Subject: pH workstation for microplates

We are a small firm that builds laboratory equipment to order. Formulation labs keep asking us for a benchtop machine that measures pH in every well of a microplate unattended, and rinses and dries the electrode in between. Orders differ in detail; we expect 60 machines a year.

It takes ANSI/SLAS plates (127.76 x 85.48 mm, 96 wells at 9 mm) and other labware of that footprint, up to 50 mm high and 0.5 kg filled. In tall labware the electrode must dip at least 35 mm. A plate may take 3 hours, with 60 s to read and 20 s to rinse and dry per well, and one litre of deionised water must last for it. Readings should repeat within 0.1 pH, from pH 4 to 10 at 20 to 25 °C.

The glass electrode weighs about 30 g, or up to 0.1 kg with its cable. It has a 12 mm neck above a 16 mm collar; the tip is 155 mm below the collar's top, and the last 60 mm are only 3 mm thick. It must never dry out. Landing on the wrong labware may load the tip with 1 N at most, and a power cut mustn't drop it. Lab staff change it themselves.

The bench offers 24 V DC, 3.75 A, on a 5.5 x 2.5 mm plug, air at 2.8 to 5.5 bar on a 10 mm hose, USB, and room beside the machine for one-litre GL45 bottles. The machine gets 400 x 350 mm including rear fittings, and the shelf above is 850 mm over the bench, also with the guard open. One person carries it: 15 kg with empty bottles. Nothing may be driven while the guard is open, and 10 N against the open guard mustn't tip it. Salt solution gets spilt.

Works cost should stay under 3,500 euro. We have mills, lathes and an assembly room, and use local sheet-metal, foundry, moulding, printing, coating and electronics firms.

The designer's answer:

## What the brief fixes

The wells cover 99 x 63 mm. Storage, rinsing and drying need three more places for the electrode. The tip must pass over 50 mm labware and still reach a low plate's wells. Of 3 hours, 112 s fall to each well; reading, rinsing and drying take 80 s, which leaves 32 s for all moves. The load cases are small, except one: a jammed vertical drive, which could crush the glass.

## Who moves, the plate or the electrode

| Choice | Taken | Alternative, and why it loses |
|---|---|---|
| Axes | Head in X and Z, plate in Y | Fixed electrode: nest and stations together are 220 wide and must travel 181.5, so 401.5 before any walls, against 400. All axes on the head: row H would hang 145 mm ahead of the beam instead of 77. |
| Z drive | Screw, 2 mm lead | Belt on a 20-tooth pulley: 5 mN m of detent holds 0.8 N, the head weighs 3.4 N, so a power cut drops it. |
| Guard | Hood that folds back over the top | Door across the 224 mm front: swings out to 216 mm ahead of the base, and leaves a side wall 11 mm from the parked head's left screw. The hood swings out to 194 mm. |
| Covers | Folded sheet, printed nylon | Moulded: a tool at an assumed 10,000 euro adds 167 euro to each of the first year's 60 machines. |

All stations and the electrode share one line, y = 105 from the base's front. The plate runs back into a recess in the upright, which keeps the base 254 deep.

## Heights above the bench

The nest's top is at 103, so tall labware ends at 153; the rinse block ends at 157. Z travels from -26 to 39, which puts the tip between 101 and 166. It clears the block by 8 mm and the labware by 13 mm.

The slide behind the electrode ends 42 mm above the tip. With 1 mm to spare, the electrode dips 41 mm. The whole head rises; its cover reaches 385, 2 mm below the hood's hinge screws.

## Keeping the glass whole

Z can push with 60 N at its peak, so the electrode isn't fixed to it. Its split holder rides on a short 7 mm ball guide and rests on a dowel by weight: 27 g of electrode and 39 g of holder and guide block, about 0.65 N. After 1 mm of lift a pin leaves an optical fork, and logic bars Z's downward steps without the processor. The float is 6 mm. A plate's well floor lies at 106.4 and the tip's lowest point at 101, so 5.4 mm of overtravel fits even if the fork fails.

The electrode's collar seats under the holder, so a new one comes to the same height.

## What each axis needs and has

Pulleys have 20 teeth of 2 mm: 40 mm a turn, radius 6.37 mm, 0.2 mm a full step. Drives are rated at half their holding torque, and loads are taken at 2 m/s².

- **X:** 0.66 kg needs 1.3 N plus friction and cable drag. A 42 mm stepper at 1 A of its 1.2 A gives 0.5 x 0.42 x 1/1.2 / 0.00637 = 27 N; I rate it at 26 N and 150 mm/s. A long block on a 12 mm rail takes the overhang. If Z jams at its 60 N peak, that is 60 x 0.077 = 4.6 N m, to be checked against the chosen make's rating.
- **Y:** nest and full labware, 0.97 kg, need 2 N plus friction. A 35 mm stepper gives 0.5 x 0.18 / 0.00637 = 14 N, at 100 mm/s. The 9 mm rail lies 93 mm beside the plate's middle, so its block takes 0.97 x 9.81 x 0.093 = 0.9 N m from the weight. If Z jams on the farthest wells, that adds 60 x 0.143 = 8.6 N m, also to be checked.
- **Z:** 0.35 kg weighs 3.4 N and needs 4.1 N plus friction. A 28 mm stepper gives 0.5 x 0.06 x 2π / 0.002 / 3 = 31 N at a third efficiency, rated 30 N and 25 mm/s. Unpowered, the weight asks 3.4 x 0.002 / 2π = 1 mN m of the 5 mN m detent.

Rails seat against dowels, and blocks against shoulders, so the stages come out square without adjustment.

## Nest over a wet deck

The Y stage lies under the deck. A 12 mm blade rises through a slot to the nest. A rim 5 mm high keeps spills out, and a fixed bar roofs the slot. A sprung button pushes the plate's corner against four pins with 3.2 N. The corner wells are taught; a 3 mm stem in a 6.8 mm well has 1.9 mm around it.

## Rinse, dry, store

One acetal block holds a storage tube, a drying port and a wash well that spills over a weir into a waste well. The wash well holds about 2.9 ml below the weir (74 mm² x 39 mm). At 40 ml/min, 10 s of rinsing brings 6.7 ml, so it is changed twice. The drain pump is twice as fast. Air leaves a 0.4 mm ring slit straight down along the stem and goes out by a hose at the rear, so drops don't fly over the plate.

## Signal, leads and hoses

The pH board has its own shield behind the X beam, above every liquid. Five flexing leads cross a cable chain of radius 15; the electrode's lies furthest from the Z motor's. Hoses run in the base and leave at its rear. A magnet in the hood works a reed switch under the deck, which gates all step lines, both pumps and the air valve.

## What 60 a year allows

| Pieces | Material | Process, and what it asks |
|---|---|---|
| Deck, top plate, Y table | 6061, 4 to 6 mm | laser; accurate holes in a jig |
| Skirt, tray, mast, trough, board shield | 5052 | laser, folding; play for bends and coat |
| Hatches, hinge plates | 5052 | laser, flat |
| Shell, recess wall, rear cover | DC01, 1.2 mm | laser, folding where needed, powder coat |
| Foot bars | S235, 5 mm | laser, tapped |
| Ballast | S235, 60 x 40 bar | sawn, tapped, painted |
| Beams, pump rib, side frames | 6061, 8 mm | milled from plate; edge holes in a jig |
| Carriages, nest, Y cover, belt clamps, head's metal pieces | 6061 | milled, few set-ups |
| Nest pins and button; idler spacers | 303; 6061 | turned |
| Button slider; its spring | 304 | laser; coiled |
| Rinse block; air nozzle | acetal | milled; turned |
| Head cover, cable guide and post | PA12 | powder-printed |
| Hood wall and roof | acrylic, 4 and 6 mm | laser; wall bent hot; cemented, annealed |
| Slot rim; gasket | acrylic; silicone | laser |
| Two boards | FR4 | etched, soldered |

Bought: motors, rails, belts, pulleys, chain, sensors, pumps, valve, regulator, torque hinges, feet, fittings and screws.

## Building and servicing it

The pump rib and the ballast are screwed under the deck first. The X stage and head are built on the bench, joined to the side frames and lowered on the deck's dowels. Pumps, Y stage, nest, tray and skirt follow, then covers and hood. The left hatch opens on the pump heads and the rinse block's screws, the right one on the Y belt. To change the electrode, staff first send the head up and over the empty nest, as the electrode leaves its holder downward by 36 mm. Then they open the hood and take off the head cover, two screws.

## Check against the brief

- **Plates, 50 mm, 0.5 kg:** met; 13 mm over the tallest, and Y needs 2 N plus friction of its 14 N.
- **Dip 35 mm:** met, 41 mm.
- **3 hours:** met at rated speeds. The farthest well needs 286/25 + 327/150 = 14 s of moves; 96 x 94 s = 2.5 h. Drying within its share is to be tested.
- **One litre:** met, 96 x 6.7 = 640 ml.
- **0.1 pH:** to be tested. There is no temperature input: 5 K at pH 4 costs 0.2 x 3 x 5 = 3 mV, or 0.05 pH.
- **Electrode kept wet:** met when parked in its tube, 30 mm below the rim, if staff keep that filled; missed if a power cut catches it between wells, where it hangs in the air until the machine is restarted. An opened hood can leave it there too, so the control must warn staff to shut it. Before release, a capacitor buffer in the 24 V lead must be added to carry the head home: 104/25 + 182/150 = 5.4 s at 41 W, or 220 J. Its cells, its charging circuit and its place in the base have to be worked out, and the model doesn't have it. It adds to the cost.
- **1 N on the tip:** to be tested; 0.65 N plus friction and the cable's pull. With all of the brief's 0.1 kg on the float it would be 1.4 N, so the head must carry the lead, as drawn. On taller labware only the fork stops Z, as the float ends after 6 mm. A sideways hit isn't sensed; X relies on Z being up. Before release, Z's home fork must gate the X and Y steps, which the logic doesn't do yet.
- **Power cut:** met, by the detent.
- **Electrode change by staff:** met, but the cover must come off.
- **24 V, 3.75 A:** met; an estimated 1.7 A at most, or 41 W. The buffer's charging current comes on top, and must be limited so that the total stays under the 2 A fuse.
- **Air, USB, bottles:** met; the regulator takes 10 bar and the valve 8, against 5.5. Drying at 2.8 bar is to be tested. No sensor watches the bottles' levels, and two plates take 1.28 l, so the control must count rinses and stop for fresh bottles.
- **400 x 350:** met, 334 x 300 over screw heads and regulator; the air hose needs room to bend behind that, and the hood swings 194 mm out ahead while it opens. As drawn, the hose reaches back to about 400 and the supply lead to 440. The buyer must be asked for this room; without it at the rear, both need elbows.
- **850 mm shelf:** met; the hood's edge swings through 751.
- **15 kg:** to be weighed; an estimated 13.5 to 14.5 kg with the ballast, and the buffer comes on top.
- **No drive with the guard open:** met. The reed switch gates all three axes in hardware, and the transistors of the pumps and the air valve too, as these would otherwise run on under an open hood. Hoses can be primed only with the hood shut.
- **10 N on the open guard:** to be tested; estimated limit 16 N, with the rear feet at the base's edge. Without ballast it is 12 N, which is thin for an estimate, so 1.5 kg of steel hangs under the deck's front, 0.2 m ahead of the rear feet, and adds 1.5 x 9.81 x 0.2 / 0.73 = 4 N.
- **Spills:** to be tested, also at the ballast's four screws, which pass through the deck.
- **3,500 euro:** not costed; all pieces, and the buffer, must be priced before release. Served by no moulds, catalogue rails and steppers without encoders, so lost steps show only at the next homing.

design.py (build123d, millimetres) builds the pieces and their assembly, and ends with product, the parts list, where each made piece names the folder of its shop programs. Its other words: bodies: what moves as one, the first standing still; joins: how the copies of a body hold; joints: a tree, each at 0 in the pose drawn; holds_by: the pair that keeps a setting, or hand, or load; stops: copies that meet at the end of a range; couples: gears, screws, belts and cables; springs: their two ends; cables: drawn only; order: each copy with the way it comes from, and how far; show: about six seconds of the product at work; beside: lies by the product; carries: the load of its use; yearly: how many are made in a year; spec: the ratings, loads, sizes and flows of such a product; drives: what moves each axis; tools: tool points with their payload; unit: two parts of one bought reducer or screw. Part 1 of 4:

FILE: design.py
"""Benchtop pH robot for microplates: the head moves in X and Z, the plate nest in Y."""

import functools
import math

from build123d import *


# ---------------------------------------------------------------- screws and pins
PITCH = {2: 0.4, 2.5: 0.45, 3: 0.5, 4: 0.7, 5: 0.8, 6: 1, 8: 1.25, 10: 1.5, 12: 1}
CLEARANCE = {2: 2.4, 2.5: 2.9, 3: 3.4, 4: 4.5, 5: 5.5, 6: 6.6}
SINK = 2.24  # ISO 10642 head, in thread diameters
PIN_D, PIN_PRESS, PIN_SLIP = 3, 2.97, 3.02  # ISO 2338 dowel, and its reamed holes
PIN_EASED = 3.25  # drilled
PIN_PAIR = (PIN_SLIP, PIN_EASED)  # over two dowels of the deck: the front one locates, and the rear one only clocks
CLINCH_HOLE, LEAD_IN = 4.2, 0.5
PANEL_HOLE = 4  # for M3 screws in folded, coated covers

# ---------------------------------------------------------------- base
BASE_W, BASE_D, BASE_CUT = 330, 254, 38
FOOT_H, FOOT_D, FOOT_HEX, FOOT_HEX_H, FOOT_FLUTES, FOOT_STUD = 27, 29, 22, 12, 20, 5
FOOT_X, FOOT_YS = 130, (26, 239)  # the rear pair stands at the very edge, under the open hood
BAR_T, BAR_X, BAR_Y = 5, (112, 151), (12, 248)
SKIRT_Z, SKIRT_H, SKIRT_T, SKIRT_R = FOOT_H + BAR_T, 53, 2, 3
SKIRT_RETURN = 22
SKIRT_SCREW_YS, SKIRT_SCREW_H = (75, 165), 15
DECK_T = 6
DECK_UNDER = SKIRT_Z + SKIRT_H
DECK_Z = DECK_UNDER + DECK_T
TRAY_T, TRAY_R, TRAY_HALF, TRAY_GAP = 2, 2, 158, 0.5
TRAY_TAB_Y, TRAY_TAB_H = (60, 180), 24
SKIRT_PLAY = 0.4  # between tray and skirt at each side, for coat and bends
TRAY_SIDE, TRAY_REAR, FLOOR_Z = BASE_W / 2 - SKIRT_T - SKIRT_PLAY, BASE_D - SKIRT_T - SKIRT_PLAY, SKIRT_Z + TRAY_T
HATCH_X, HATCH_Y, HATCH_SIZE, HATCH_OPENING, HATCH_PITCH = 68, 126, (84, 228), (68, 200), (56, 214)
RIB_T, RIB_X, RIB_Y = 8, 118, (18, 238)  # two ribs carry the deck
RIB_H, RIB_MID = DECK_UNDER - FLOOR_Z, RIB_X + RIB_T / 2
RIB_FOOT_YS, RIB_TOP_YS = (60, 122, 184), (110, 184)
Y_BEAM_SCREW_YS, Y_BEAM_PIN_YS = (86, 126, 230), (48, 194)  # the right rib's own screws and dowels, under the white bar
RISER_X, RISER_Y, RISER_SIZE = 149, 237, (16, 24)  # cable ways into the columns
BALLAST_X, BALLAST_Y, BALLAST_H = (-40, 40), (6, 66), 40  # 1.5 kg far ahead of the rear feet; it overhangs each hatch's opening by 6

# ---------------------------------------------------------------- rear of the base and fluid parts
PORT_H, PORT_HOLE = 22, 12.2
WATER_X, WASTE_X, AIR_X, USB_X, FUSE_X, SWITCH_X, JACK_X = -68, -43, 0, 30, 55, 80, 105
SWITCH_CUT, USB_CUT, USB_PITCH = (13, 19.2), (13, 12), 26
EXHAUST_X, EXHAUST_H, EXHAUST_BORE, EXHAUST_HOSE = -55, 43, 7, 11
REGULATOR_L, VALVE_Y, AIR_PITCH = 28, 115, 16
PUMP_YS, PUMP_H, PUMP_MOTOR, PUMP_PITCH, PUMP_BARB = (143, 200), 25, 28, 48, 9

# ---------------------------------------------------------------- upright
TOWER_W, TOWER_Y, TOWER_Z, TOWER_R = 322, 152, 401, 8
RECESS_W, RECESS_Z = 260, 274
PANEL_T, PANEL_R, PANEL_W = 1.2, 1.2, 284
CEILING_Y = 173  # the X carriage hangs through the slot ahead of this edge
TOP_T, TOP_SCREW_YS = 4, (200, 240)
TOP_GAP, SHELL_PLAY = 0.6, 0.8  # round the top plate and ahead of the side frames, for coat and bends
FRAME_T = 8
FRAME_X = RECESS_W / 2 + FRAME_T / 2
FRAME_Y = (TOWER_Y + PANEL_T + SHELL_PLAY, BASE_D - 2 * PANEL_T)
FRAME_SCREW_YS, FRAME_PIN_YS = (164, 202, 240), (183, 221)
FRAME_NOTCH = (236, 316, 364)  # room for the X motor: rear, bottom, top
FRAME_WAY = ((225, 295), (28, 13))  # cable window
WALL_SCREW_ZS, REAR_SCREW_ZS = (110, 185, 260), (295, 385)
LIGHT_AT, LIGHT_L, LIGHT_PITCH = (6, 230), 110, 96

# ---------------------------------------------------------------- hood
HOOD_W, HOOD_Y, HOOD_CUT, HOOD_T, HOOD_R = 274, 8, 25, 4, 4
ROOF_T, ROOF_SLEEVE = 6, 6  # a hinge's torque bends the roof with 4.2 MPa; steel sleeves take the screws' load
HOOD_REAR, HOOD_H = TOWER_Y - 0.5, TOWER_Z - ROOF_T - DECK_Z
HINGE_X, HINGE_Y = 106, TOWER_Y - 0.25
HINGE_L, HINGE_W, HINGE_T, HINGE_BARREL, HINGE_ALONG, HINGE_ACROSS = 38, 40, 4.5, 9, 18, 26
HINGE_PLATE = (38, 22, 4)
HOOD_RELIEF = 1.5  # its lower edge rises toward the rear, so that the front always lands
MAGNET_Y, HOOD_OPEN = 86, 178  # the hood folds back past centre, where its weight keeps it
HOOD_BUMPER_X, HOOD_BUMPER_Y, HOOD_BUMPER_H = 122, 240, 12  # it lands on two bumpers, close to its side walls

# ---------------------------------------------------------------- parts of both belt stages
# A stage is drawn on its beam's face: x along the rail from its middle, y toward the belt, z out of the face.
# Miniature profile rails: width, height, hole pitch, screw, counterbore and its depth.
RAILS = {12: (12, 8, 25, 3, 6, 4.5), 9: (9, 6.5, 20, 3, 6, 3.5), 7: (7, 4.8, 15, 2, 4.2, 2.3)}
# Their long blocks, and one short: top, gap, width, length, steel length, hole pitches along and across, thread and its depth.
BLOCKS = {12: (13, 3, 27, 45.4, 32.4, 20, 20, 3, 3.5), 9: (10, 2, 20, 39.9, 29.9, 16, 15, 3, 3), 7: (8, 1.5, 17, 30.8, 21.8, 13, 12, 2, 2.5),
          "short 7": (8, 1.5, 17, 22.5, 13.5, 8, 12, 2, 2.5)}
DATUM = 1.5  # each block is screwed against a shoulder, this high on the X carriage, and each rail against two dowels
# NEMA steppers: side, length, bolt square, thread and its depth, shaft length.
MOTORS = {17: (42.3, 40, 31, 3, 4.5, 24), 14: (35, 34, 26, 3, 4, 22), 11: (28.2, 32, 23, 2.5, 3.5, 90)}
MOTOR_BOSS, SHAFT_D = 22, 5
BELT_PITCH, BELT_W, PULLEY_TEETH = 2, 6, 20  # GT2
BELT_BACK, BELT_LAND, BELT_TOOTH = 0.376, 0.254, ((0.216, 0.706), (0.481, 0.471), (0.68, 0))
PULLEY_R = PULLEY_TEETH * BELT_PITCH / (2 * math.pi)
PULLEY_HUB, PULLEY_MID, IDLER_W, IDLER_SLOT = 7, 11.5, 9, 3
CLAMP_L, CLAMP_W, CLAMP_T, CLAMP_PITCH, CLAMP_SCREW = 36, 13, 4, 28, 9
CLAMP_HEEL, CLAMP_STEP, CLAMP_GROOVE, CLAMP_DEEP = BELT_W + 0.3, 0.5, 1.5, 0.9
CLAMP_GROOVES = [BELT_PITCH * k for k in range(-9, 10)]
BLOCK_GRIP, COUNTERBORE = {12: 5, 9: 5.5}, 6
FORK_HOLES = [(12.5, -3.5), (12.5, 3.5)]
FORK_T, FORK_ENTRY = 6, 3.5  # at home a pin stands this far in its fork, 1.5 short of the floor
BUMPER_D, BUMPER_H, OVERRUN = 10, 8, 0.5  # each block meets a bumper this far past its range

# ---------------------------------------------------------------- X stage
BEAM_Y, BEAM_Z, BEAM_T, BEAM_HALF, BEAM_SPAN = 182, 308, 8, 156, (-31, 70)
BEAM_SCREWS = [(s * FRAME_X, y) for s in (-1, 1) for y in (-24, 63)]
BEAM_PINS = [(s * FRAME_X, -17) for s in (-1, 1)]
BEAM_WINDOW = ((25, 32), (120, 34))
X_RAIL_L, X_AT, X_RANGE = 270, -99, (-6, 194)
X_BELT, X_IDLER, X_MOTOR = 32, -136, 134
X_RAIL_PINS = [(-100, -7.5), (100, -7.5)]
X_BUMPERS = [(X_AT + end + s * (BLOCKS[12][3] / 2 + OVERRUN + BUMPER_D / 2), -s * 11.5) for s, end in zip((-1, 1), X_RANGE)]
X_FLAG, X_FORK_WAY, X_FORK_WAY_D = -23, (-125, -23), 7
X_FORK = Location((X_AT + X_RANGE[0] + FORK_ENTRY, X_FLAG, 0), (0, 0, 180))
CARRIAGE_W, CARRIAGE_T, CARRIAGE_DROP, LEDGE_H = 38, 8, 53, 11
# The head's leads rise on a mast into a cable chain, which rolls in a trough above the belt.
CHAIN_W, CHAIN_H, CHAIN_ROOM, CHAIN_R, CHAIN_PITCH, CHAIN_LINKS = 13.5, 8, (10, 5), 15, 10, 16
CHAIN_END_L, CHAIN_END_FLOOR, CHAIN_END_SCREWS = 17, 3.5, [(8, 0), (14, 0)]
CHAIN_LOW, CHAIN_OUT, CHAIN_FIXED = 46.5, 11, 0  # its underside, its middle before the beam, and the x of its fixed end
CHAIN_HIGH = CHAIN_LOW + 2 * CHAIN_R + CHAIN_H
CHAIN_BEND = (X_AT + CHAIN_FIXED + math.pi * CHAIN_R - CHAIN_LINKS * CHAIN_PITCH) / 2
TROUGH_X, TROUGH_LOW, TROUGH_DEEP, TROUGH_SCREWS = (-128, 19), 41, 19.5, [(-85, 64), (5, 64)]
MAST_T, MAST_X, MAST_LOW, MAST_FOOT, MAST_SCREWS = 1.5, (20.5, 30), -33, (11, 7), [(15, -3.5), (15, 3.5)]
TIE_YS, TIE_W, TIE_T = (-28, 9), 2.5, 1
COAX_D, SENSOR_LEAD_D, CABLE_D = 1.4, 1.6, 2  # leads for constant flexing; the thickest is the Z motor's

# ---------------------------------------------------------------- Y stage
Y_RAIL_Y, Y_RAIL_Z, Y_RAIL_L, Y_AT, Y_RANGE = 106, 74, 120, -40, (0, 80)
Y_BELT, Y_IDLER, Y_MOTOR = 20, -77, 103
Y_RAIL_PINS = [(-40, -6), (40, -6)]  # on the far side of the rail from the home flag
Y_BUMPERS = [(Y_AT + end + s * (BLOCKS[9][3] / 2 + OVERRUN + BUMPER_D / 2), -4) for s, end in zip((-1, 1), Y_RANGE)]
Y_FLAG = (30, 7.5)
Y_FORK = Location((Y_AT + Y_RANGE[1] + Y_FLAG[0] - FORK_ENTRY, Y_FLAG[1], 0))
REED_PITCH, REED_AT = 14, (MAGNET_Y - Y_RAIL_Y, 7)
BLADE_L, BLADE_T = 40, 12  # it straddles the block's top face, and carries the nest on two rows of screws
BLADE_SCREWS, BLADE_PINS = [(-3, -6), (-3, 6), (3, -15), (3, 15)], [(-3, -16), (-3, 16)]
BLADE_X, BLADE_Y = RIB_X - BLOCKS[9][0], Y_RAIL_Y + Y_AT
SLOT_W, SLOT_L, SLOT_R = BLADE_T + 2, BLADE_L + Y_RANGE[1] + 4, 3
RIM_W, RIM_H = 3, 5  # a raised rim keeps spills out of the slot

# ---------------------------------------------------------------- nest
PLATE_L, PLATE_W, PLATE_H, PLATE_R, WELL_PITCH = 127.76, 85.48, 14.4, 3.18, 9  # ANSI/SLAS 1, 2 and 4
NEST_AT, NEST_SIZE, NEST_T = (25, 68), (150, 102), 6
NEST_REAR = 5  # room behind the plate for the button's slider
NEST_PIN_D, NEST_PIN_H, NEST_PIN_TIP, NEST_PIN_SHANK, NEST_PIN_HOLE = 6, 7, 3.5, 5, 4
NEST_PINS = [(s * 56, -(PLATE_W + NEST_PIN_D) / 2) for s in (-1, 1)] + [((PLATE_L + NEST_PIN_D) / 2, s * 34) for s in (-1, 1)]
BUTTON_D, BUTTON_TIP, BUTTON_SHANK, BUTTON_LIFT, BUTTON_HOLE = 12, 7, 6, 0.1, 8
# The button stands on a sprung slider, and pushes the plate's far corner toward the four pins. The standard's plates move it by 1 either way.
PUSH_ANGLE, PUSH_RANGE = -45, (-2, 1.5)
PUSH = Location((PLATE_R - PLATE_L / 2, PLATE_W / 2 - PLATE_R, 0), (0, 0, PUSH_ANGLE)) * Location((-PLATE_R - BUTTON_D / 2, 0, 0))
SLIDER_X, SLIDER_W, SLIDER_T, SLIDER_PLAY, SLIDER_PIN = (-5, 27), 10, 3, 0.2, 11.5
SPRING_D, SPRING_WIRE, SPRING_COILS, SPRING_FITTED, SPRING_FREE = 3, 0.4, 12, 11, 14  # 3.2 N, and 2.1 N on the smallest plate
SPRING_X = (SLIDER_PIN + PIN_D / 2, SLIDER_PIN + PIN_D / 2 + SPRING_FITTED)
NEST_SCREWS = [(sx * 34, sy * 36) for sx in (-1, 1) for sy in (-1, 1)]  # under the plate
TABLE_Z, TABLE_T, TABLE_X, TABLE_W = DECK_Z + 2, 4, (-72, 66), 98
TABLE_WINDOW = (84, 56)
NEST_UNDER = TABLE_Z + TABLE_T
NEST_Z = NEST_UNDER + NEST_T
COVER_X, COVER_Y, COVER_H = (101, 127), (31, 250), 15  # the white bar over the Y slot
COVER_SCREW_YS, COVER_NOSE_SCREW = (66, 106, 166, 206), (108, 36)
COVER_RELIEF = (SLOT_W + RIM_W + 0.5, SLOT_L + 2 * RIM_W + 1, NEST_Z - DECK_Z + 0.8)

# ---------------------------------------------------------------- head
# Drawn from the point where the electrode's axis meets the level of the motor shelf's underside.
PROBE_X, PROBE_Y, HEAD_Z, Z_RANGE = -107, 105, 290, (-26, 39)
SHROUD_X, SHROUD_Y, SHROUD_T = (-15, 43), (-17, 44), 2
SHROUD_BOTTOM, SHROUD_EAVES, SHROUD_TOP, SHROUD_NOTCH = -86, 38, 56, (10, -8)
SHELF_X, SHELF_Y, SHELF_T = (10.5, 39.5), (-14.5, 23), 6
SHELF_SCREW_XS, SHELF_GROOVE = (16, 27), 8  # the shelf stands on the lower flank of a groove in the slide
SLIDE_Y, SLIDE_T, TONGUE_X, TONGUE_BOTTOM = 22, 6, (-7, 15), -121
SLIDE_EAR, SLIDE_EAR_Z, SLIDE_WING_Z = -12, (-7, 23), (-3, 12)
SLIDE_BACK = SLIDE_Y + SLIDE_T
SHROUD_SEATS = [(SLIDE_EAR, SLIDE_Y + SLIDE_T / 2, 18), (SHELF_X[1], 19, SHELF_T / 2)]  # the cover's two screws
Z_RAIL_X, Z_RAIL_Z, Z_RAIL_L, Z_BLOCK_Z = 4, -57, 100, -52
Z_RAIL_PINS, Z_STOP, Z_FLAG = [(9, -74), (9, -14)], (10, -110), (21.5, -82.5)  # beside the rail, the stop screw meets the block's leg before the flag meets its fork
# The head's three leads pass a U in a guide on the slide's back, and roll in an arch over to a post on the nut arm
GUIDE_AT, GUIDE_R, GUIDE_T, GUIDE_WAY, GUIDE_WALL, GUIDE_PEG = (-3, 3), 6.5, 7.3, (2.2, 5.3), 1.4, (-1, 11)
GUIDE_GRIP, ARCH_R = 5.3, 15
ARCH_X = (GUIDE_AT[0] + GUIDE_R, GUIDE_AT[0] + GUIDE_R + 2 * ARCH_R)
POST_FACE, POST_Y, POST_TIE_Z, POST_FOOT_T, POST_FOOT_Y = ARCH_X[1] + CABLE_D / 2, 29.5, -5, 3, 22
Z_MOTOR_AT, Z_LEAD = (25, 2), 2
NUT_D, NUT_FLANGE, NUT_PITCH = 9, 20, 15
ARM_Z, ARM_T, ARM_X, ARM_SCREW_YS = -41, 6, (30, 39), (43, 52)
BRACKET_X, BRACKET_Z, BRACKET_T, BRACKET_BORE = (-7, 39), (-68, -24), 20, 4.5
BRACKET_SCREWS, BRACKET_PINS = [(4, -29.5), (16, -29.5)], [(-3.5, -29.5), (23.5, -29.5)]
BRACKET_Y = SLIDE_BACK + BLOCKS[7][0]
Z_FORK_Z = Z_FLAG[1] + Z_RANGE[1] - FORK_ENTRY
POST_X, POST_W, POST_Z, POST_SCREW_ZS = 31, 8, (-112, -52), (-64, -56)
# The electrode's holder floats on a short ball guide, and its weight of 0.65 N seats it. The float is more than Z can reach below a well's floor.
FLOAT, FLOAT_RAIL_Z, FLOAT_RAIL_L, FLOAT_BLOCK_Z, FLOAT_RAIL_PINS = 6, 28, 30, 25, [(5, 17), (5, 39)]
FLOAT_STOP, FLOAT_SLOT, FLOAT_SLOT_DEEP = (-5.5, 11), 4, 4.5  # a dowel in a slot of the holder ends the float both ways
CRASH_FLAG, CRASH_FLAG_DEEP, CRASH_FORK_Z = (0, 5), 6, 7  # the flag leaves its fork's beam after 1 mm
PROBE_SEAT = -8  # the electrode's collar bears on the holder's underside, which sets the tip's height
HOLDER_X, HOLDER_Y, HOLDER_Z = (-9.5, 10), (-14, SLIDE_Y - BLOCKS["short 7"][0]), (PROBE_SEAT, 33)
HOLDER_JAW, HOLDER_BACK, HOLDER_SLIT, HOLDER_SCREW, HOLDER_RELIEF = 8, 6, 3, (-10, 0), (2.5, 1)
PROBE_D, PROBE_TIP, PROBE_SHAFT = 12, -163, 60

# ---------------------------------------------------------------- rinse block and bottles
RINSE_X, RINSE_Y, RINSE_H, RINSE_STEP = (-120, -51), (85, 126), 66, (-99, 48)
VIAL_D, VIAL_BORE, VIAL_Z = 10, 10.2, 7
GASKET_T, GASKET_SQUEEZE, FITTING_WAY = 0.5, 0.1, 13  # a gasket seals the deck's opening under the block
RINSE_Z = DECK_Z + GASKET_T - GASKET_SQUEEZE
JET_X, JET_H, JET_D = -92.5, 60, 4
# Air leaves a ring slit round the nozzle straight downward, draws room air in along the stem, and goes on through the block to the exhaust.
DRY_X, DRY_D, NOZZLE_SEAT, NOZZLE_L, NOZZLE_SLIT = -89, 6.5, (13, 5), 14, 0.4
PLENUM, THROAT, EXHAUST_WAY = (12, 12), (VIAL_BORE, 22), 45  # diameters and depths, and the way that the elbow points
WASH_X, WASTE_WELL_X, WASH_D, WELL_FLOOR = -74, -60.5, 9.7, 13
WEIR_W, WEIR_H = 4, 52  # rinse water spills from the wash well into a waste well of its own
RINSE_SCREWS, PORT_THREAD, LONG_THREAD = [(-98, 92), (-60, 119)], 10, 16  # both screws lie over the left hatch
AIR_RISER, AIR_RISER_D, AIR_RISER_H = (JET_X, 117), 6.75, JET_H + 2  # air rises in the block to the jet
BOTTLE_D, BOTTLE_H, BOTTLES = 101, 225, [(-336, 146), (-232, 143)]
CAP_D, CAP_H, CAP_RIBS, NECK_D = 53, 27, 36, 45  # GL45

# ---------------------------------------------------------------- boards
BOARD_T, BOARD_LIFT, BOARD_INSET, BOARD_HOLE = 1.6, 8, 4, 3.2
CONTROLLER_AT, CONTROLLER_SIZE = (25, 20), (150, 80)
AMPLIFIER_AT, AMPLIFIER_SIZE = (-90, 40), (60, 40)
SHIELD_T, SHIELD_R, SHIELD_LIFT, SHIELD_LEG = 1, 1, 15, 14
SHIELD_W = AMPLIFIER_SIZE[1] + 6
COAX_AT, COAX_HOLE, LINK_AT = (17, 0), 11, (-22, 0)
SOCKET_H = 7  # keyed JST XH sockets, and a PH for the hood, at these places on the controller
SOCKETS = {"x motor": (-56, 33), "z motor": (-30, 33), "crash": (-13, 33), "z home": (13, 33), "labware": (27, 33), "ph": (54, 33),
           "supply": (-60, -33), "y motor": (-47, -33), "y home": (-33, -33), "hood": (-21.5, -33), "light": (-11, -33),
           "valve": (22, -33), "drain pump": (33, -33), "water pump": (44, -33), "x home": (57, -33)}
USB_AT = (-CONTROLLER_SIZE[0] / 2, -16)


# ================================================================ helpers
UP, DOWN, LEFT, RIGHT, FORE, AFT = (0, 0, 1), (0, 0, -1), (-1, 0, 0), (1, 0, 0), (0, -1, 0), (0, 1, 0)
ON, UNDER = (Align.CENTER, Align.CENTER, Align.MIN), (Align.CENTER, Align.CENTER, Align.MAX)
CUT = Mode.SUBTRACT


def at(point, normal=UP, x=None):
    """A place whose z axis is the normal."""
    return Location(Plane(origin=point, z_dir=normal, x_dir=x or (AFT if normal[0] else RIGHT)))


def on(z, points, normal=UP):
    """Places at the points (x, y) of the level z."""
    return [at((x, y, z), normal) for x, y in points]


def grid(along, across, centre=(0, 0)):
    return [(centre[0] + sx * along / 2, centre[1] + sy * across / 2) for sx in (-1, 1) for sy in (-1, 1)]


def mid(span):
    return sum(span) / 2


def brick(x, y, z, mode=Mode.ADD):
    with Locations((mid(x), mid(y), mid(z))):
        Box(x[1] - x[0], y[1] - y[0], z[1] - z[0], mode=mode)


def rod(d, z, centre=(0, 0), mode=Mode.ADD):
    with Locations((*centre, z[0])):
        Cylinder(d / 2, z[1] - z[0], align=ON, mode=mode)


def drill(places, d, depth):
    with Locations(*places):
        Cylinder(d / 2, depth, align=UNDER, mode=CUT)


def tap_blind(places, m, depth):
    """A thread of that depth, with its core hole three pitches deeper."""
    drill(places, m, depth)
    drill(places, m - PITCH[m], depth + 3 * PITCH[m])


def countersink(places, m, depth):
    drill(places, CLEARANCE[m], depth)
    with Locations(*places):
        Cone(m / 2, SINK * m / 2, (SINK - 1) * m / 2, align=UNDER, mode=CUT)


def seat(places, d, depth):
    """A bore with a lead-in chamfer."""
    drill(places, d, depth)
    with Locations(*places):
        Cone(d / 2, d / 2 + LEAD_IN, LEAD_IN, align=UNDER, mode=CUT)


def outline(points, radius=0, plane=Plane.XY):
    """A polygon's face; its corners have the radius, or their own as a third number."""
    with BuildSketch() as sketch:
        Polygon(*[p[:2] for p in points], align=None)
        for p in points:
            if r := p[2] if len(p) > 2 else radius:
                fillet(sketch.vertices().sort_by_distance((*p[:2], 0))[0], r)
    face = sketch.face()
    return plane * (face if face.normal_at().Z > 0 else -face)


def bent(points, thickness, radius, plane=Plane.XY):
    """The section of a bent sheet whose outer face runs anticlockwise through the points."""
    ways = [(Vector(b) - Vector(a)).normalized() for a, b in zip(points, points[1:])]
    inward = [Vector(-w.Y, w.X) for w in ways]
    mitres = [inward[0], *((a + b) / (1 + a.dot(b)) for a, b in zip(inward, inward[1:])), inward[-1]]
    inner = [tuple(Vector(p) + m * thickness)[:2] for p, m in zip(points, mitres)]
    rounded = lambda line, r: [line[0], *((*p, r) for p in line[1:-1]), line[-1]]
    return outline(rounded(points, radius + thickness) + rounded(inner, radius)[::-1], plane=plane)


def turned(profile):
    """A solid of revolution about z from (radius, z) points."""
    with BuildPart() as solid:
        revolve(outline(profile, plane=Plane.XZ), Axis.Z)
    return solid.part


def hexagon(across_flats, z, mode=Mode.ADD):
    corner = across_flats / math.sqrt(3)
    points = [(corner * math.cos(k * math.pi / 3), corner * math.sin(k * math.pi / 3)) for k in range(6)]
    extrude(outline(points, plane=Plane.XY.offset(z[0])), z[1] - z[0], mode=mode)


def faceted(width, cut, front, rear):
    """Plan of base and hood: from the left rear corner round the cut front corners to the right rear."""
    x = width / 2
    return [(-x, rear), (-x, front + cut), (cut - x, front), (x - cut, front), (x, front + cut), (x, rear)]


def rail_holes(size, length):
    pitch = RAILS[size][2]
    count = (length - 10) // pitch + 1
    return [((k - (count - 1) / 2) * pitch, 0) for k in range(count)]


def block_holes(size):
    return grid(*BLOCKS[size][5:7])


def fork_holes(fork):
    return [tuple((fork * Location(hole)).position)[:2] for hole in FORK_HOLES]


def leaf_holes(side):
    return [(s * HINGE_ALONG / 2, side * HINGE_ACROSS / 2) for s in (-1, 1)]


def board_holes(size, centre=(0, 0)):
    """One in each corner, and on the long controller two more midway."""
    along, across = (side - 2 * BOARD_INSET for side in size)
    return grid(along, across, centre) + grid(0, across, centre)[:2] * (size == CONTROLLER_SIZE)


def float_slot():
    """The centres of the holder's slot, in the head's x and z."""
    x, top = FLOAT_STOP[0], FLOAT_STOP[1] - (FLOAT_SLOT - PIN_D) / 2
    return (x, top), (x, top - FLOAT + FLOAT_SLOT - PIN_D)


def rinse_opening():
    """The way for the block's fittings through deck and gasket: two slots that meet under the nozzle."""
    with BuildSketch() as opening:
        for end in (AIR_RISER, WELLS[1]):
            SlotCenterPoint((Vector(DRY_X, PROBE_Y) + Vector(end)) / 2, end, FITTING_WAY)
    return opening.sketch


def rectangle(x, y, radius=0, plane=Plane.XY):
    return outline([(x[0], y[0]), (x[1], y[0]), (x[1], y[1]), (x[0], y[1])], radius, plane)


def belt_seat(belt):
    """Where the back of the belt's near run lies on the carriage."""
    return round(belt - PULLEY_R - BELT_BACK, 2)


SKIRT_LINE = [(SKIRT_RETURN - BASE_W / 2, BASE_D), *faceted(BASE_W, BASE_CUT, 0, BASE_D), (BASE_W / 2 - SKIRT_RETURN, BASE_D)]
HOOD_LINE = faceted(HOOD_W, HOOD_CUT, HOOD_Y, HOOD_REAR)
SHELL_REAR = BASE_D - PANEL_T
SHELL_LINE = [(-RECESS_W / 2, SHELL_REAR), (-TOWER_W / 2, SHELL_REAR), (-TOWER_W / 2, TOWER_Y),
              (TOWER_W / 2, TOWER_Y), (TOWER_W / 2, SHELL_REAR), (RECESS_W / 2, SHELL_REAR)]
TRAY_FRONT, TRAY_END = SKIRT_T + TRAY_GAP, TRAY_REAR - TRAY_T - TRAY_R
TRAY_LINE = faceted(2 * TRAY_HALF, BASE_CUT - 6, TRAY_FRONT, TRAY_END - 1)
FEET = [(s * FOOT_X, y) for s in (-1, 1) for y in FOOT_YS]
HATCHES = [(s * HATCH_X, HATCH_Y) for s in (-1, 1)]
HATCH_SCREWS = [p for hatch in HATCHES for p in grid(*HATCH_PITCH, hatch)]
RIB_FEET = [(s * RIB_MID, y) for s in (-1, 1) for y in RIB_FOOT_YS]
AIR_SCREWS = [(AIR_X, VALVE_Y + s * AIR_PITCH / 2) for s in (-1, 1)]
ROUND_PORTS = [(x, PORT_H) for x in (WATER_X, WASTE_X, AIR_X, FUSE_X, JACK_X)] + [(EXHAUST_X, EXHAUST_H)]
USB_SCREW_HS = (PORT_H + 5 - USB_PITCH / 2, PORT_H + 5 + USB_PITCH / 2)
FRAME_SCREWS = [(s * FRAME_X, y) for s in (-1, 1) for y in FRAME_SCREW_YS]
FRAME_PINS = [(s * FRAME_X, y) for s in (-1, 1) for y in FRAME_PIN_YS]
TOP_SCREWS = [(s * FRAME_X, y) for s in (-1, 1) for y in TOP_SCREW_YS]
COVER_SCREWS = [(RIB_MID, y) for y in COVER_SCREW_YS]
RIB_SCREWS = [(-RIB_MID, y) for y in RIB_TOP_YS] + [(RIB_MID, y) for y in Y_BEAM_SCREW_YS]
BALLAST_SCREWS = grid(56, 36, (mid(BALLAST_X), mid(BALLAST_Y)))
Y_BEAM_PINS = [(RIB_MID, y) for y in Y_BEAM_PIN_YS]
HOOD_BUMPERS = [(s * HOOD_BUMPER_X, HOOD_BUMPER_Y) for s in (-1, 1)]
WELLS = [(WASH_X, PROBE_Y), (WASTE_WELL_X, PROBE_Y)]
LIGHT_SCREWS = [(LIGHT_AT[0] + s * LIGHT_PITCH / 2, LIGHT_AT[1]) for s in (-1, 1)]
HINGE_XS = [s * HINGE_X + k * HINGE_ALONG / 2 for s in (-1, 1) for k in (-1, 1)]
ROOF_SCREWS = [(x, HINGE_Y - HINGE_ACROSS / 2) for x in HINGE_XS]
LEAF_SCREWS = [(x, HINGE_Y + HINGE_ACROSS / 2) for x in HINGE_XS]
TAB_SCREWS, TAB_PINS = ([(BLADE_X - NEST_AT[0] + x, BLADE_Y - NEST_AT[1] + y) for x, y in holes] for holes in (BLADE_SCREWS, BLADE_PINS))
NUT_SCREWS = [(Z_MOTOR_AT[0] + s * NUT_PITCH / 2, Z_MOTOR_AT[1]) for s in (-1, 1)]
ARM_SCREWS = [(mid(ARM_X), y) for y in ARM_SCREW_YS]
PUMP_SCREWS = [(y + s * PUMP_PITCH / 2, PUMP_H) for y in PUMP_YS for s in (-1, 1)]
REED_SCREWS = [(REED_AT[0] + s * REED_PITCH / 2, REED_AT[1]) for s in (-1, 1)]
Z_RAIL_SCREWS = [(Z_RAIL_X, Z_RAIL_Z + along) for along, _ in rail_holes(7, Z_RAIL_L)]
Z_BLOCK_SCREWS = [(Z_RAIL_X + across, Z_BLOCK_Z + along) for along, across in block_holes(7)]
FLOAT_RAIL_SCREWS = [(0, FLOAT_RAIL_Z + along) for along, _ in rail_holes(7, FLOAT_RAIL_L)]
FLOAT_BLOCK_SCREWS = [(across, FLOAT_BLOCK_Z + along) for along, across in block_holes("short 7")]
Z_FORK, CRASH_FORK = Location((Z_FLAG[0], Z_FORK_Z, 0), (0, 0, 90)), Location((CRASH_FLAG[0], CRASH_FORK_Z, 0), (0, 0, -90))
SHROUD_SCREWS = [at((x, *seat_at[1:]), way) for x, seat_at, way in zip(SHROUD_X, SHROUD_SEATS, (LEFT, RIGHT))]
on_carriage = lambda p: (PROBE_X + p[0] - X_AT, HEAD_Z + p[1] - BEAM_Z)  # from the head's (x, z) to the X carriage's (x, y)


# ================================================================ made pieces: base
def make_deck():
    with BuildPart() as deck:
        extrude(outline(faceted(BASE_W, BASE_CUT, 0, BASE_D), SKIRT_R + SKIRT_T), DECK_T)
        with BuildSketch():
            with Locations((BLADE_X, Y_RAIL_Y)):
                RectangleRounded(SLOT_W, SLOT_L, SLOT_R)
            with Locations((-RISER_X, RISER_Y), (RISER_X, RISER_Y)):
                RectangleRounded(*RISER_SIZE, 3)
        extrude(amount=DECK_T, mode=CUT)
        extrude(rinse_opening(), DECK_T, mode=CUT)
        drill(on(DECK_T, FRAME_SCREWS + RINSE_SCREWS), CLEARANCE[4], DECK_T)
        seat(on(DECK_T, FRAME_PINS), PIN_PRESS, DECK_T)
        drill(on(DECK_T, Y_BEAM_PINS), PIN_PRESS, DECK_T)
        drill(on(DECK_T, COVER_SCREWS + [COVER_NOSE_SCREW]), 3, DECK_T)
        countersink(on(DECK_T, RIB_SCREWS + BALLAST_SCREWS), 4, DECK_T)
    return deck.part


def make_slot_rim():  # bedded on the deck in silicone sealant
    with BuildPart() as rim:
        with BuildSketch():
            RectangleRounded(SLOT_W + 2 * RIM_W, SLOT_L + 2 * RIM_W, SLOT_R + RIM_W)
            RectangleRounded(SLOT_W, SLOT_L, SLOT_R, mode=CUT)
        extrude(amount=RIM_H)
    return rim.part


def make_rinse_gasket():
    with BuildPart() as gasket:
        extrude(rectangle(RINSE_X, RINSE_Y, 1), GASKET_T)
        extrude(rinse_opening(), GASKET_T, mode=CUT)
        drill(on(GASKET_T, RINSE_SCREWS), CLEARANCE[4], GASKET_T)
    return gasket.part


def make_skirt():
    with BuildPart() as skirt:
        extrude(bent(SKIRT_LINE, SKIRT_T, SKIRT_R), SKIRT_H)
        drill([at((s * BASE_W / 2, y, SKIRT_SCREW_H), (s, 0, 0)) for s in (-1, 1) for y in SKIRT_SCREW_YS], PANEL_HOLE, SKIRT_T)
    return skirt.part


def make_tray():  # closes the base and carries the rear sockets
    side, top = TRAY_SIDE, SKIRT_H - TRAY_GAP
    with BuildPart() as tray:
        extrude(outline(TRAY_LINE), TRAY_T)
        extrude(bent([(-side, TRAY_TAB_H), (-side, 0), (side, 0), (side, TRAY_TAB_H)], TRAY_T, TRAY_R, Plane.XZ.offset(-TRAY_TAB_Y[1])), TRAY_TAB_Y[1] - TRAY_TAB_Y[0])
        extrude(bent([(TRAY_END - 10, 0), (TRAY_REAR, 0), (TRAY_REAR, top)], TRAY_T, TRAY_R, Plane.YZ.offset(-TRAY_HALF)), 2 * TRAY_HALF)
        with BuildSketch():
            with Locations(*HATCHES):
                RectangleRounded(*HATCH_OPENING, 8)
        extrude(amount=TRAY_T, mode=CUT)
        drill(on(TRAY_T, HATCH_SCREWS), CLINCH_HOLE, TRAY_T)
        drill(on(TRAY_T, RIB_FEET), CLEARANCE[4], TRAY_T)
        drill(on(TRAY_T, FEET), CLEARANCE[FOOT_STUD], TRAY_T)
        drill(on(TRAY_T, AIR_SCREWS), CLEARANCE[3], TRAY_T)
        drill([at((s * side, y, SKIRT_SCREW_H), (s, 0, 0)) for s in (-1, 1) for y in SKIRT_SCREW_YS], CLINCH_HOLE, TRAY_T)
        drill([at((x, TRAY_REAR, h), AFT) for x, h in ROUND_PORTS], PORT_HOLE, TRAY_T)
        drill([at((USB_X, TRAY_REAR, h), AFT) for h in USB_SCREW_HS], CLEARANCE[3], TRAY_T)
        for x, h, (wide, high) in ((SWITCH_X, PORT_H, SWITCH_CUT), (USB_X, mid(USB_SCREW_HS), USB_CUT)):
            with Locations((x, TRAY_REAR, h)):
                Box(wide, 2 * TRAY_T, high, mode=CUT)
    return tray.part


def make_hatch():  # the left one opens on the pumps' heads and the rinse block's screws, the right one on the Y belt
    with BuildPart() as hatch:
        with BuildSketch():
            RectangleRounded(*HATCH_SIZE, 5)
            with GridLocations(0, 24, 1, 8):
                SlotOverall(44, 4, mode=CUT)  # leaks and heat leave here
        extrude(amount=TRAY_T)
        drill(on(TRAY_T, grid(*HATCH_PITCH)), CLEARANCE[3], TRAY_T)
    return hatch.part


def make_foot_bar():
    edge = BASE_W / 2 - BASE_CUT - 1  # its cut corner lies just inside the skirt's
    with BuildPart() as bar:
        extrude(outline([(BAR_X[0], BAR_Y[0]), (edge + BAR_Y[0], BAR_Y[0]), (BAR_X[1], BAR_X[1] - edge), (BAR_X[1], BAR_Y[1]), (BAR_X[0], BAR_Y[1])], 2), BAR_T)
        drill(on(BAR_T, [(FOOT_X, y) for y in FOOT_YS]), FOOT_STUD, BAR_T)
        drill(on(BAR_T, [(RIB_MID, y) for y in RIB_FOOT_YS]), CLEARANCE[4], BAR_T)
    return bar.part


def make_pump_rib():  # x runs from front to rear, y up from the tray
    with BuildPart() as rib:
        extrude(outline([(RIB_Y[0], 0), (RIB_Y[1], 0), (RIB_Y[1], RIB_H), (RIB_Y[0], RIB_H)], 1), RIB_T)
        seat(on(RIB_T, [(y, PUMP_H) for y in PUMP_YS]), PUMP_MOTOR + 1, RIB_T)
        drill(on(RIB_T, [(y, PUMP_H) for y in (42, 86)]), PUMP_MOTOR + 1, RIB_T)  # cable ways
        drill(on(RIB_T, PUMP_SCREWS), 3, RIB_T)
        tap_blind([at((y, 0, RIB_T / 2), FORE) for y in RIB_FOOT_YS], 4, 11)
        tap_blind([at((y, RIB_H, RIB_T / 2), AFT) for y in RIB_TOP_YS], 4, 11)
    return rib.part


def make_ballast():  # keeps the machine on its front feet when the open hood is pushed; z = 0 lies under the deck
    with BuildPart() as ballast:
        brick(BALLAST_X, BALLAST_Y, (-BALLAST_H, 0))
        tap_blind(on(0, BALLAST_SCREWS), 4, 11)
    return ballast.part


# ================================================================ made pieces: belt stages
def stage_holes(thickness, size, length, pins, bumpers, fork, belt, idler, motor, frame):
    """What both beams have: seats for rail, bumpers, home fork and motor, and the idler's tensioning slot."""
    drill(on(0, rail_holes(size, length) + fork_holes(fork)), 3, thickness)
    drill(on(0, pins), PIN_PRESS, thickness)
    drill(on(0, bumpers), 4, thickness)
    seat(on(-thickness, [(motor, belt)], DOWN), MOTOR_BOSS + 0.1, thickness)
    drill(on(0, grid(MOTORS[frame][2], MOTORS[frame][2], (motor, belt))), CLEARANCE[3], thickness)
    with BuildSketch() as slot:
        with Locations((idler, belt)):
            SlotCenterToCenter(IDLER_SLOT, CLEARANCE[5])
    extrude(slot.sketch, -thickness, mode=CUT)


def make_x_beam():
    with BuildPart() as beam:
        extrude(outline([(-BEAM_HALF, BEAM_SPAN[0]), (BEAM_HALF, BEAM_SPAN[0]), (BEAM_HALF, BEAM_SPAN[1]), (-BEAM_HALF, BEAM_SPAN[1])], 3), -BEAM_T)
        with BuildSketch():
            with Locations(BEAM_WINDOW[0]):
                RectangleRounded(*BEAM_WINDOW[1], 8)
        extrude(amount=-BEAM_T, mode=CUT)
        stage_holes(BEAM_T, 12, X_RAIL_L, X_RAIL_PINS, X_BUMPERS, X_FORK, X_BELT, X_IDLER, X_MOTOR, 17)
        drill(on(0, BEAM_SCREWS), CLEARANCE[4], BEAM_T)
        seat(on(-BEAM_T, BEAM_PINS, DOWN), PIN_PRESS, BEAM_T)
        drill(on(0, [X_FORK_WAY]), X_FORK_WAY_D, BEAM_T)
        drill(on(0, board_holes(CONTROLLER_SIZE, CONTROLLER_AT) + board_holes(AMPLIFIER_SIZE, AMPLIFIER_AT)), 3, BEAM_T)
        drill(on(0, TROUGH_SCREWS), 3, BEAM_T)
    return beam.part


def make_y_beam():  # the base's right rib
    front, rear, top, bottom = RIB_Y[0] - Y_RAIL_Y, RIB_Y[1] - Y_RAIL_Y, Y_RAIL_Z - DECK_UNDER, Y_RAIL_Z - FLOOR_Z
    with BuildPart() as beam:
        extrude(outline([(front, top), (rear, top), (rear, bottom), (front, bottom)], 1), -RIB_T)
        stage_holes(RIB_T, 9, Y_RAIL_L, Y_RAIL_PINS, Y_BUMPERS, Y_FORK, Y_BELT, Y_IDLER, Y_MOTOR, 14)
        drill(on(0, REED_SCREWS), 3, RIB_T)
        tap_blind([at((y - Y_RAIL_Y, bottom, -RIB_T / 2), AFT) for y in RIB_FOOT_YS], 4, 11)
        tap_blind([at((y - Y_RAIL_Y, top, -RIB_T / 2), FORE) for y in Y_BEAM_SCREW_YS], 4, 11)
        for y, d in zip(Y_BEAM_PIN_YS, PIN_PAIR):
            seat([at((y - Y_RAIL_Y, top, -RIB_T / 2), FORE)], d, 7)
    return beam.part


def carriage_holes(size, belt):
    """What both carriages have: screws for the rail block, and threads for the belt clamp."""
    drill(on(CLAMP_W, block_holes(size)), CLEARANCE[3], CLAMP_W)
    drill(on(CLAMP_W, block_holes(size)), COUNTERBORE, CLAMP_W - BLOCK_GRIP[size])
    tap_blind([at((s * CLAMP_PITCH / 2, belt_seat(belt), CLAMP_SCREW), AFT) for s in (-1, 1)], 3, 7)


def carriage_plan():
    return rectangle((-CARRIAGE_W / 2, CARRIAGE_W / 2), (-CARRIAGE_DROP, belt_seat(X_BELT)), 1)


def make_x_carriage():  # z = 0 lies on the rail block
    top = belt_seat(X_BELT)
    with BuildPart() as carriage:
        extrude(Location((0, 0, -DATUM)) * carriage_plan(), CARRIAGE_T + DATUM)
        brick((-CARRIAGE_W, CARRIAGE_W), (-BLOCKS[12][2] / 2, top), (-DATUM, 0), CUT)  # leaves the block's shoulder
        brick((-CLAMP_L / 2, CLAMP_L / 2), (top - LEDGE_H, top), (0, CLAMP_W))
        carriage_holes(12, X_BELT)
        drill(on(CARRIAGE_T, [on_carriage(p) for p in BRACKET_SCREWS]), CLEARANCE[4], CARRIAGE_T + DATUM)
        drill(on(CARRIAGE_T, [*map(on_carriage, BRACKET_PINS), (0, X_FLAG)]), PIN_PRESS, CARRIAGE_T + DATUM)
        drill(on(CARRIAGE_T, MAST_SCREWS), 3, CARRIAGE_T)
    return carriage.part


SADDLE_TIP, SADDLE_TAIL = Y_RAIL_Z - NEST_UNDER, Y_FLAG[0] + 5
on_blade = lambda holes: [at((y, SADDLE_TIP, -x), FORE) for x, y in holes]


def saddle_plan():
    ledge, half = belt_seat(Y_BELT), BLADE_L / 2
    return outline([(-half, SADDLE_TIP), (half, SADDLE_TIP), (half, 1, 5), (SADDLE_TAIL, 1), (SADDLE_TAIL, ledge), (-half, ledge)])


def make_y_saddle():  # z = 0 lies on the rail block; its blade rises through the deck, and is the block's shoulder too
    with BuildPart() as saddle:
        extrude(saddle_plan(), BLADE_T / 2)
        brick((-BLADE_L / 2, BLADE_L / 2), (SADDLE_TIP, -BLOCKS[9][2] / 2), (-BLADE_T / 2, 0))
        brick((-BLADE_L / 2, SADDLE_TAIL), (1, belt_seat(Y_BELT)), (0, CLAMP_W))
        carriage_holes(9, Y_BELT)
        drill(on(CLAMP_W, [Y_FLAG]), PIN_PRESS, CLAMP_W)
        tap_blind(on_blade(BLADE_SCREWS), 3, 7)
        drill(on_blade(BLADE_PINS), PIN_PRESS, 6)
    return saddle.part


def make_belt_clamp():  # its heel lies on z = 0, its teeth press into the belt's
    with BuildPart() as clamp:
        brick((-CLAMP_L / 2, CLAMP_L / 2), (0, CLAMP_W), (-CLAMP_T, 0))
        brick((-CLAMP_L / 2, CLAMP_L / 2), (0, CLAMP_HEEL), (-CLAMP_STEP, 0), CUT)
        for x in CLAMP_GROOVES:
            brick((x - CLAMP_GROOVE / 2, x + CLAMP_GROOVE / 2), (0, CLAMP_W), (-CLAMP_STEP - CLAMP_DEEP, 0), CUT)
        drill(on(0, [(s * CLAMP_PITCH / 2, CLAMP_SCREW) for s in (-1, 1)]), CLEARANCE[3], CLAMP_T)
    return clamp.part


def spacer_length(size):
    return BLOCKS[size][0] + BELT_W / 2 - IDLER_W / 2


def spacer_profile(size):
    """An idler's spacer: wide on the beam, narrow on the bearing's inner ring."""
    length = spacer_length(size)
    return [(CLEARANCE[5] / 2, 0), (5.5, 0), (6, 0.5), (6, length - 3), (3.75, length - 0.75), (3.75, length), (CLEARANCE[5] / 2, length)]


def make_x_idler_spacer():
    return turned(spacer_profile(12))


def make_y_idler_spacer():
    return turned(spacer_profile(9))


MAST_OUT = BLOCKS[12][0] + CARRIAGE_T
MOVING_END = at((0, CHAIN_LOW, CHAIN_OUT - MAST_OUT), AFT)  # the chain's ends: on the mast, and under the trough's roof
FIXED_END = at((CHAIN_FIXED, CHAIN_HIGH, CHAIN_OUT), FORE)


def make_cable_mast():  # the head's leads are tied side by side on it, and its arm holds the chain's moving end
    (left, right), (toe, half) = MAST_X, MAST_FOOT
    near, far = (CHAIN_OUT - MAST_OUT + s * CHAIN_W / 2 for s in (1, -1))
    with BuildPart() as mast:
        extrude(bent([(CHAIN_LOW, far), (CHAIN_LOW, MAST_T), (MAST_LOW, MAST_T)], MAST_T, MAST_T, Plane.YZ.offset(left)), right - left)
        brick((-1, left), (CHAIN_LOW - MAST_T, CHAIN_LOW), (far, near))
        brick((toe, left), (-half, half), (0, MAST_T))
        brick((left - 1, right + 1), (MAST_LOW, MAST_LOW + 3), (0, MAST_T))  # ears, which keep the lower tie on
        drill(on(MAST_T, MAST_SCREWS), CLEARANCE[3], MAST_T)
        drill([MOVING_END * place for place in on(0, CHAIN_END_SCREWS)], CLEARANCE[3], MAST_T)
    return mast.part


def make_chain_trough():  # its floor keeps the chain off the belt, and the chain's fixed end hangs under its roof
    top = CHAIN_HIGH + MAST_T
    with BuildPart() as trough:
        extrude(bent([(TROUGH_LOW, TROUGH_DEEP), (TROUGH_LOW, 0), (top, 0), (top, TROUGH_DEEP)], MAST_T, MAST_T, Plane.YZ.offset(TROUGH_X[0])), TROUGH_X[1] - TROUGH_X[0])
        drill(on(MAST_T, TROUGH_SCREWS), CLEARANCE[3], MAST_T)
        drill([FIXED_END * place for place in on(0, CHAIN_END_SCREWS)], CLEARANCE[3], MAST_T)
    return trough.part


# ================================================================ made pieces: nest
def make_y_table():  # the nest's lower plate, on which the button's slider runs
    with BuildPart() as table:
        extrude(rectangle(TABLE_X, (-TABLE_W / 2, TABLE_W / 2 + NEST_REAR), 2), TABLE_T)
        with BuildSketch():
            RectangleRounded(*TABLE_WINDOW, 8)
        extrude(amount=TABLE_T, mode=CUT)
        drill(on(TABLE_T, NEST_SCREWS), 3, TABLE_T)
        drill([PUSH * Location((SLIDER_PIN, 0, TABLE_T))], CLEARANCE[4], TABLE_T)  # clears the dowel's end
    return table.part

def make_nest():  # its tab reaches over the slot's rim to the saddle
    (right, front), tab = (NEST_SIZE[0] / 2, -NEST_SIZE[1] / 2), BLADE_X + BLADE_T / 2 + 2 - NEST_AT[0]
    near, far = (BLADE_Y - NEST_AT[1] + s * BLADE_L / 2 for s in (-1, 1))
    track = (SLIDER_X[0] + PUSH_RANGE[0], SLIDER_X[1] + PUSH_RANGE[1] + 0.5)
    with BuildPart() as nest:
        extrude(outline([(-right, front), (right, front), (right, near, 6.5), (tab, near), (tab, far), (right, far, 6.5),
                         (right, NEST_REAR - front), (-right, NEST_REAR - front)], 3), NEST_T)
        with BuildSketch(Plane(PUSH)):  # the slider's pocket
            with Locations((mid(track), 0)):
                SlotOverall(track[1] - track[0], SLIDER_W + SLIDER_PLAY)
        extrude(amount=SLIDER_T + SLIDER_PLAY, mode=CUT)
        drill([PUSH * Location((mid(PUSH_RANGE), 0, NEST_T))], BUTTON_HOLE, NEST_T)
        drill([PUSH * Location((SLIDER_PIN, 0, NEST_T))], PIN_PRESS, NEST_T)
        seat(on(NEST_T, NEST_PINS), NEST_PIN_HOLE, NEST_T)
        drill(on(NEST_T, TAB_PINS), PIN_SLIP, NEST_T)
        countersink(on(NEST_T, NEST_SCREWS + TAB_SCREWS), 3, NEST_T)
    return nest.part


def make_button_slider():  # its window holds the spring, and the dowel on which that bears
    window, half = (SLIDER_PIN - PIN_D / 2 - PUSH_RANGE[1], SPRING_X[1]), SPRING_D / 2 + SLIDER_PLAY
    with BuildPart() as slider:
        with BuildSketch():
            with Locations((mid(SLIDER_X), 0)):
                SlotOverall(SLIDER_X[1] - SLIDER_X[0], SLIDER_W)
        extrude(amount=SLIDER_T)
        brick(window, (-half, half), (0, SLIDER_T), CUT)
        seat(on(SLIDER_T, [(0, 0)]), NEST_PIN_HOLE, SLIDER_T)
    return slider.part


def make_button_spring():
    with BuildPart() as spring:
        rod(SPRING_D, (0, SPRING_FITTED))
        rod(SPRING_D - 2 * SPRING_WIRE, (0, SPRING_FITTED), mode=CUT)
    return spring.part


def guide_profile(d, tip, length=NEST_PIN_SHANK):
    """A cone on a short collar; its shank is 0.024 tight in its hole, and set with retaining compound."""
    shank, tail = NEST_PIN_HOLE / 2 + 0.012, -length
    return [(0, tail), (shank - 0.3, tail), (shank, tail + LEAD_IN), (shank, 0), (d / 2, 0), (d / 2, 2.5), (tip / 2, NEST_PIN_H), (0, NEST_PIN_H)]


def make_nest_pin():
    return turned(guide_profile(NEST_PIN_D, NEST_PIN_TIP))


def make_nest_button():
    return turned(guide_profile(BUTTON_D, BUTTON_TIP, BUTTON_SHANK))


def make_y_cover():  # roofs the deck's slot and its rim; the nest's tab runs in the relief under it
    with BuildPart() as cover:
        extrude(outline([(COVER_X[0], COVER_Y[0]), (COVER_X[1], COVER_Y[0]), (COVER_X[1], COVER_Y[1]), (COVER_X[0], COVER_Y[1])], 1.5), COVER_H)
        with BuildSketch():
            with Locations((COVER_X[0], Y_RAIL_Y)):
                RectangleRounded(2 * COVER_RELIEF[0], COVER_RELIEF[1], 4.5)
        extrude(amount=COVER_RELIEF[2], mode=CUT)
        countersink(on(COVER_H, COVER_SCREWS + [COVER_NOSE_SCREW]), 3, COVER_H)
    return cover.part


# ================================================================ made pieces: upright and hood
def make_side_frame():  # x runs from front to rear, y up from the bench
    front, rear, step, face, top = *FRAME_Y, RECESS_Z - 2, BEAM_Y + BEAM_T, TOWER_Z - TOP_T
    deep, low, high = FRAME_NOTCH
    with BuildPart() as frame:
        extrude(outline([(front, DECK_Z), (rear, DECK_Z), (rear, top), (face, top), (face, high), (deep, high, 8), (deep, low, 8), (face, low),
                         (face, step, 4.5), (front, step)]), FRAME_T)
        with BuildSketch():
            with Locations(FRAME_WAY[0]):
                SlotOverall(*FRAME_WAY[1])
        extrude(amount=FRAME_T, mode=CUT)
        tap_blind([at((y, DECK_Z, FRAME_T / 2), FORE) for y in FRAME_SCREW_YS], 4, 11)
        for y, d in zip(FRAME_PIN_YS, PIN_PAIR):
            seat([at((y, DECK_Z, FRAME_T / 2), FORE)], d, 7)
        tap_blind([at((y, top, FRAME_T / 2), AFT) for y in TOP_SCREW_YS], 4, 9)
        tap_blind([at((face, BEAM_Z + y, FRAME_T / 2), LEFT) for _, y in BEAM_SCREWS[:2]], 4, 9)
        seat([at((face, BEAM_Z + BEAM_PINS[0][1], FRAME_T / 2), LEFT)], PIN_SLIP, 7)
        tap_blind([at((rear, z, FRAME_T / 2), RIGHT) for z in WALL_SCREW_ZS + REAR_SCREW_ZS], 3, 7)
    return frame.part


def make_shell():  # both columns and the upper front panel; z = 0 stands on the deck
    with BuildPart() as shell:
        extrude(bent(SHELL_LINE, PANEL_T, TOWER_R - PANEL_T), TOWER_Z - DECK_Z)
        brick((-RECESS_W / 2, RECESS_W / 2), (TOWER_Y, TOWER_Y + PANEL_T), (0, RECESS_Z - DECK_Z), CUT)
        drill([at((s * FRAME_X, SHELL_REAR, z - DECK_Z), AFT) for s in (-1, 1) for z in WALL_SCREW_ZS + REAR_SCREW_ZS], PANEL_HOLE, PANEL_T)
    return shell.part


CEILING_HALF, CEILING_TOP = RECESS_W / 2 - 0.5, RECESS_Z + PANEL_T - DECK_Z
WING_TOP = CEILING_TOP - PANEL_T - PANEL_R - 2


def make_recess_wall():  # splash wall and ceiling of the recess; z = 0 stands on the deck
    with BuildPart() as wall:
        extrude(bent([(BASE_D, 0), (BASE_D, CEILING_TOP), (CEILING_Y, CEILING_TOP)], PANEL_T, PANEL_R, Plane.YZ.offset(-CEILING_HALF)), 2 * CEILING_HALF)
        brick((-PANEL_W / 2, PANEL_W / 2), (SHELL_REAR, BASE_D), (0, WING_TOP))
        drill([at((s * FRAME_X, BASE_D, z - DECK_Z), AFT) for s in (-1, 1) for z in WALL_SCREW_ZS], CLEARANCE[3], PANEL_T)
        drill(on(CEILING_TOP, LIGHT_SCREWS), CLINCH_HOLE, PANEL_T)
        drill(on(CEILING_TOP, [LIGHT_AT]), 6, PANEL_T)
    return wall.part


def make_rear_cover():  # over the electronics; y runs up from the bench
    low = RECESS_Z + PANEL_T + 0.5
    with BuildPart() as cover:
        extrude(outline([(-PANEL_W / 2, low), (PANEL_W / 2, low), (PANEL_W / 2, TOWER_Z), (-PANEL_W / 2, TOWER_Z)], 2), PANEL_T)
        drill(on(PANEL_T, [(s * FRAME_X, z) for s in (-1, 1) for z in REAR_SCREW_ZS]), CLEARANCE[3], PANEL_T)
        with BuildSketch():
            with Locations((0, mid(REAR_SCREW_ZS))):
                with GridLocations(12, 62, 15, 2):
                    SlotOverall(30, 4, rotation=90)  # vents
        extrude(amount=PANEL_T, mode=CUT)
    return cover.part


def make_top_plate():
    half = TOWER_W / 2 - PANEL_T - TOP_GAP
    with BuildPart() as plate:
        extrude(rectangle((-half, half), (TOWER_Y + PANEL_T + TOP_GAP, FRAME_Y[1] - TOP_GAP), TOWER_R - 1), TOP_T)
        countersink(on(TOP_T, TOP_SCREWS), 4, TOP_T)
        drill(on(TOP_T, LEAF_SCREWS + HOOD_BUMPERS), 4, TOP_T)
    return plate.part


def make_hood_wall():
    with BuildPart() as wall:
        extrude(bent(HOOD_LINE, HOOD_T, HOOD_R), HOOD_H)
        extrude(outline([(HOOD_Y + HOOD_CUT + 10, 0), (HOOD_REAR, 0), (HOOD_REAR, HOOD_RELIEF)], plane=Plane.YZ), HOOD_W, both=True, mode=CUT)
    return wall.part


def make_hood_roof():
    with BuildPart() as roof:
        extrude(outline([HOOD_LINE[0], *((*p, HOOD_R + HOOD_T) for p in HOOD_LINE[1:-1]), HOOD_LINE[-1]]), ROOF_T)
        drill(on(ROOF_T, ROOF_SCREWS), ROOF_SLEEVE + 0.5, ROOF_T)
    return roof.part
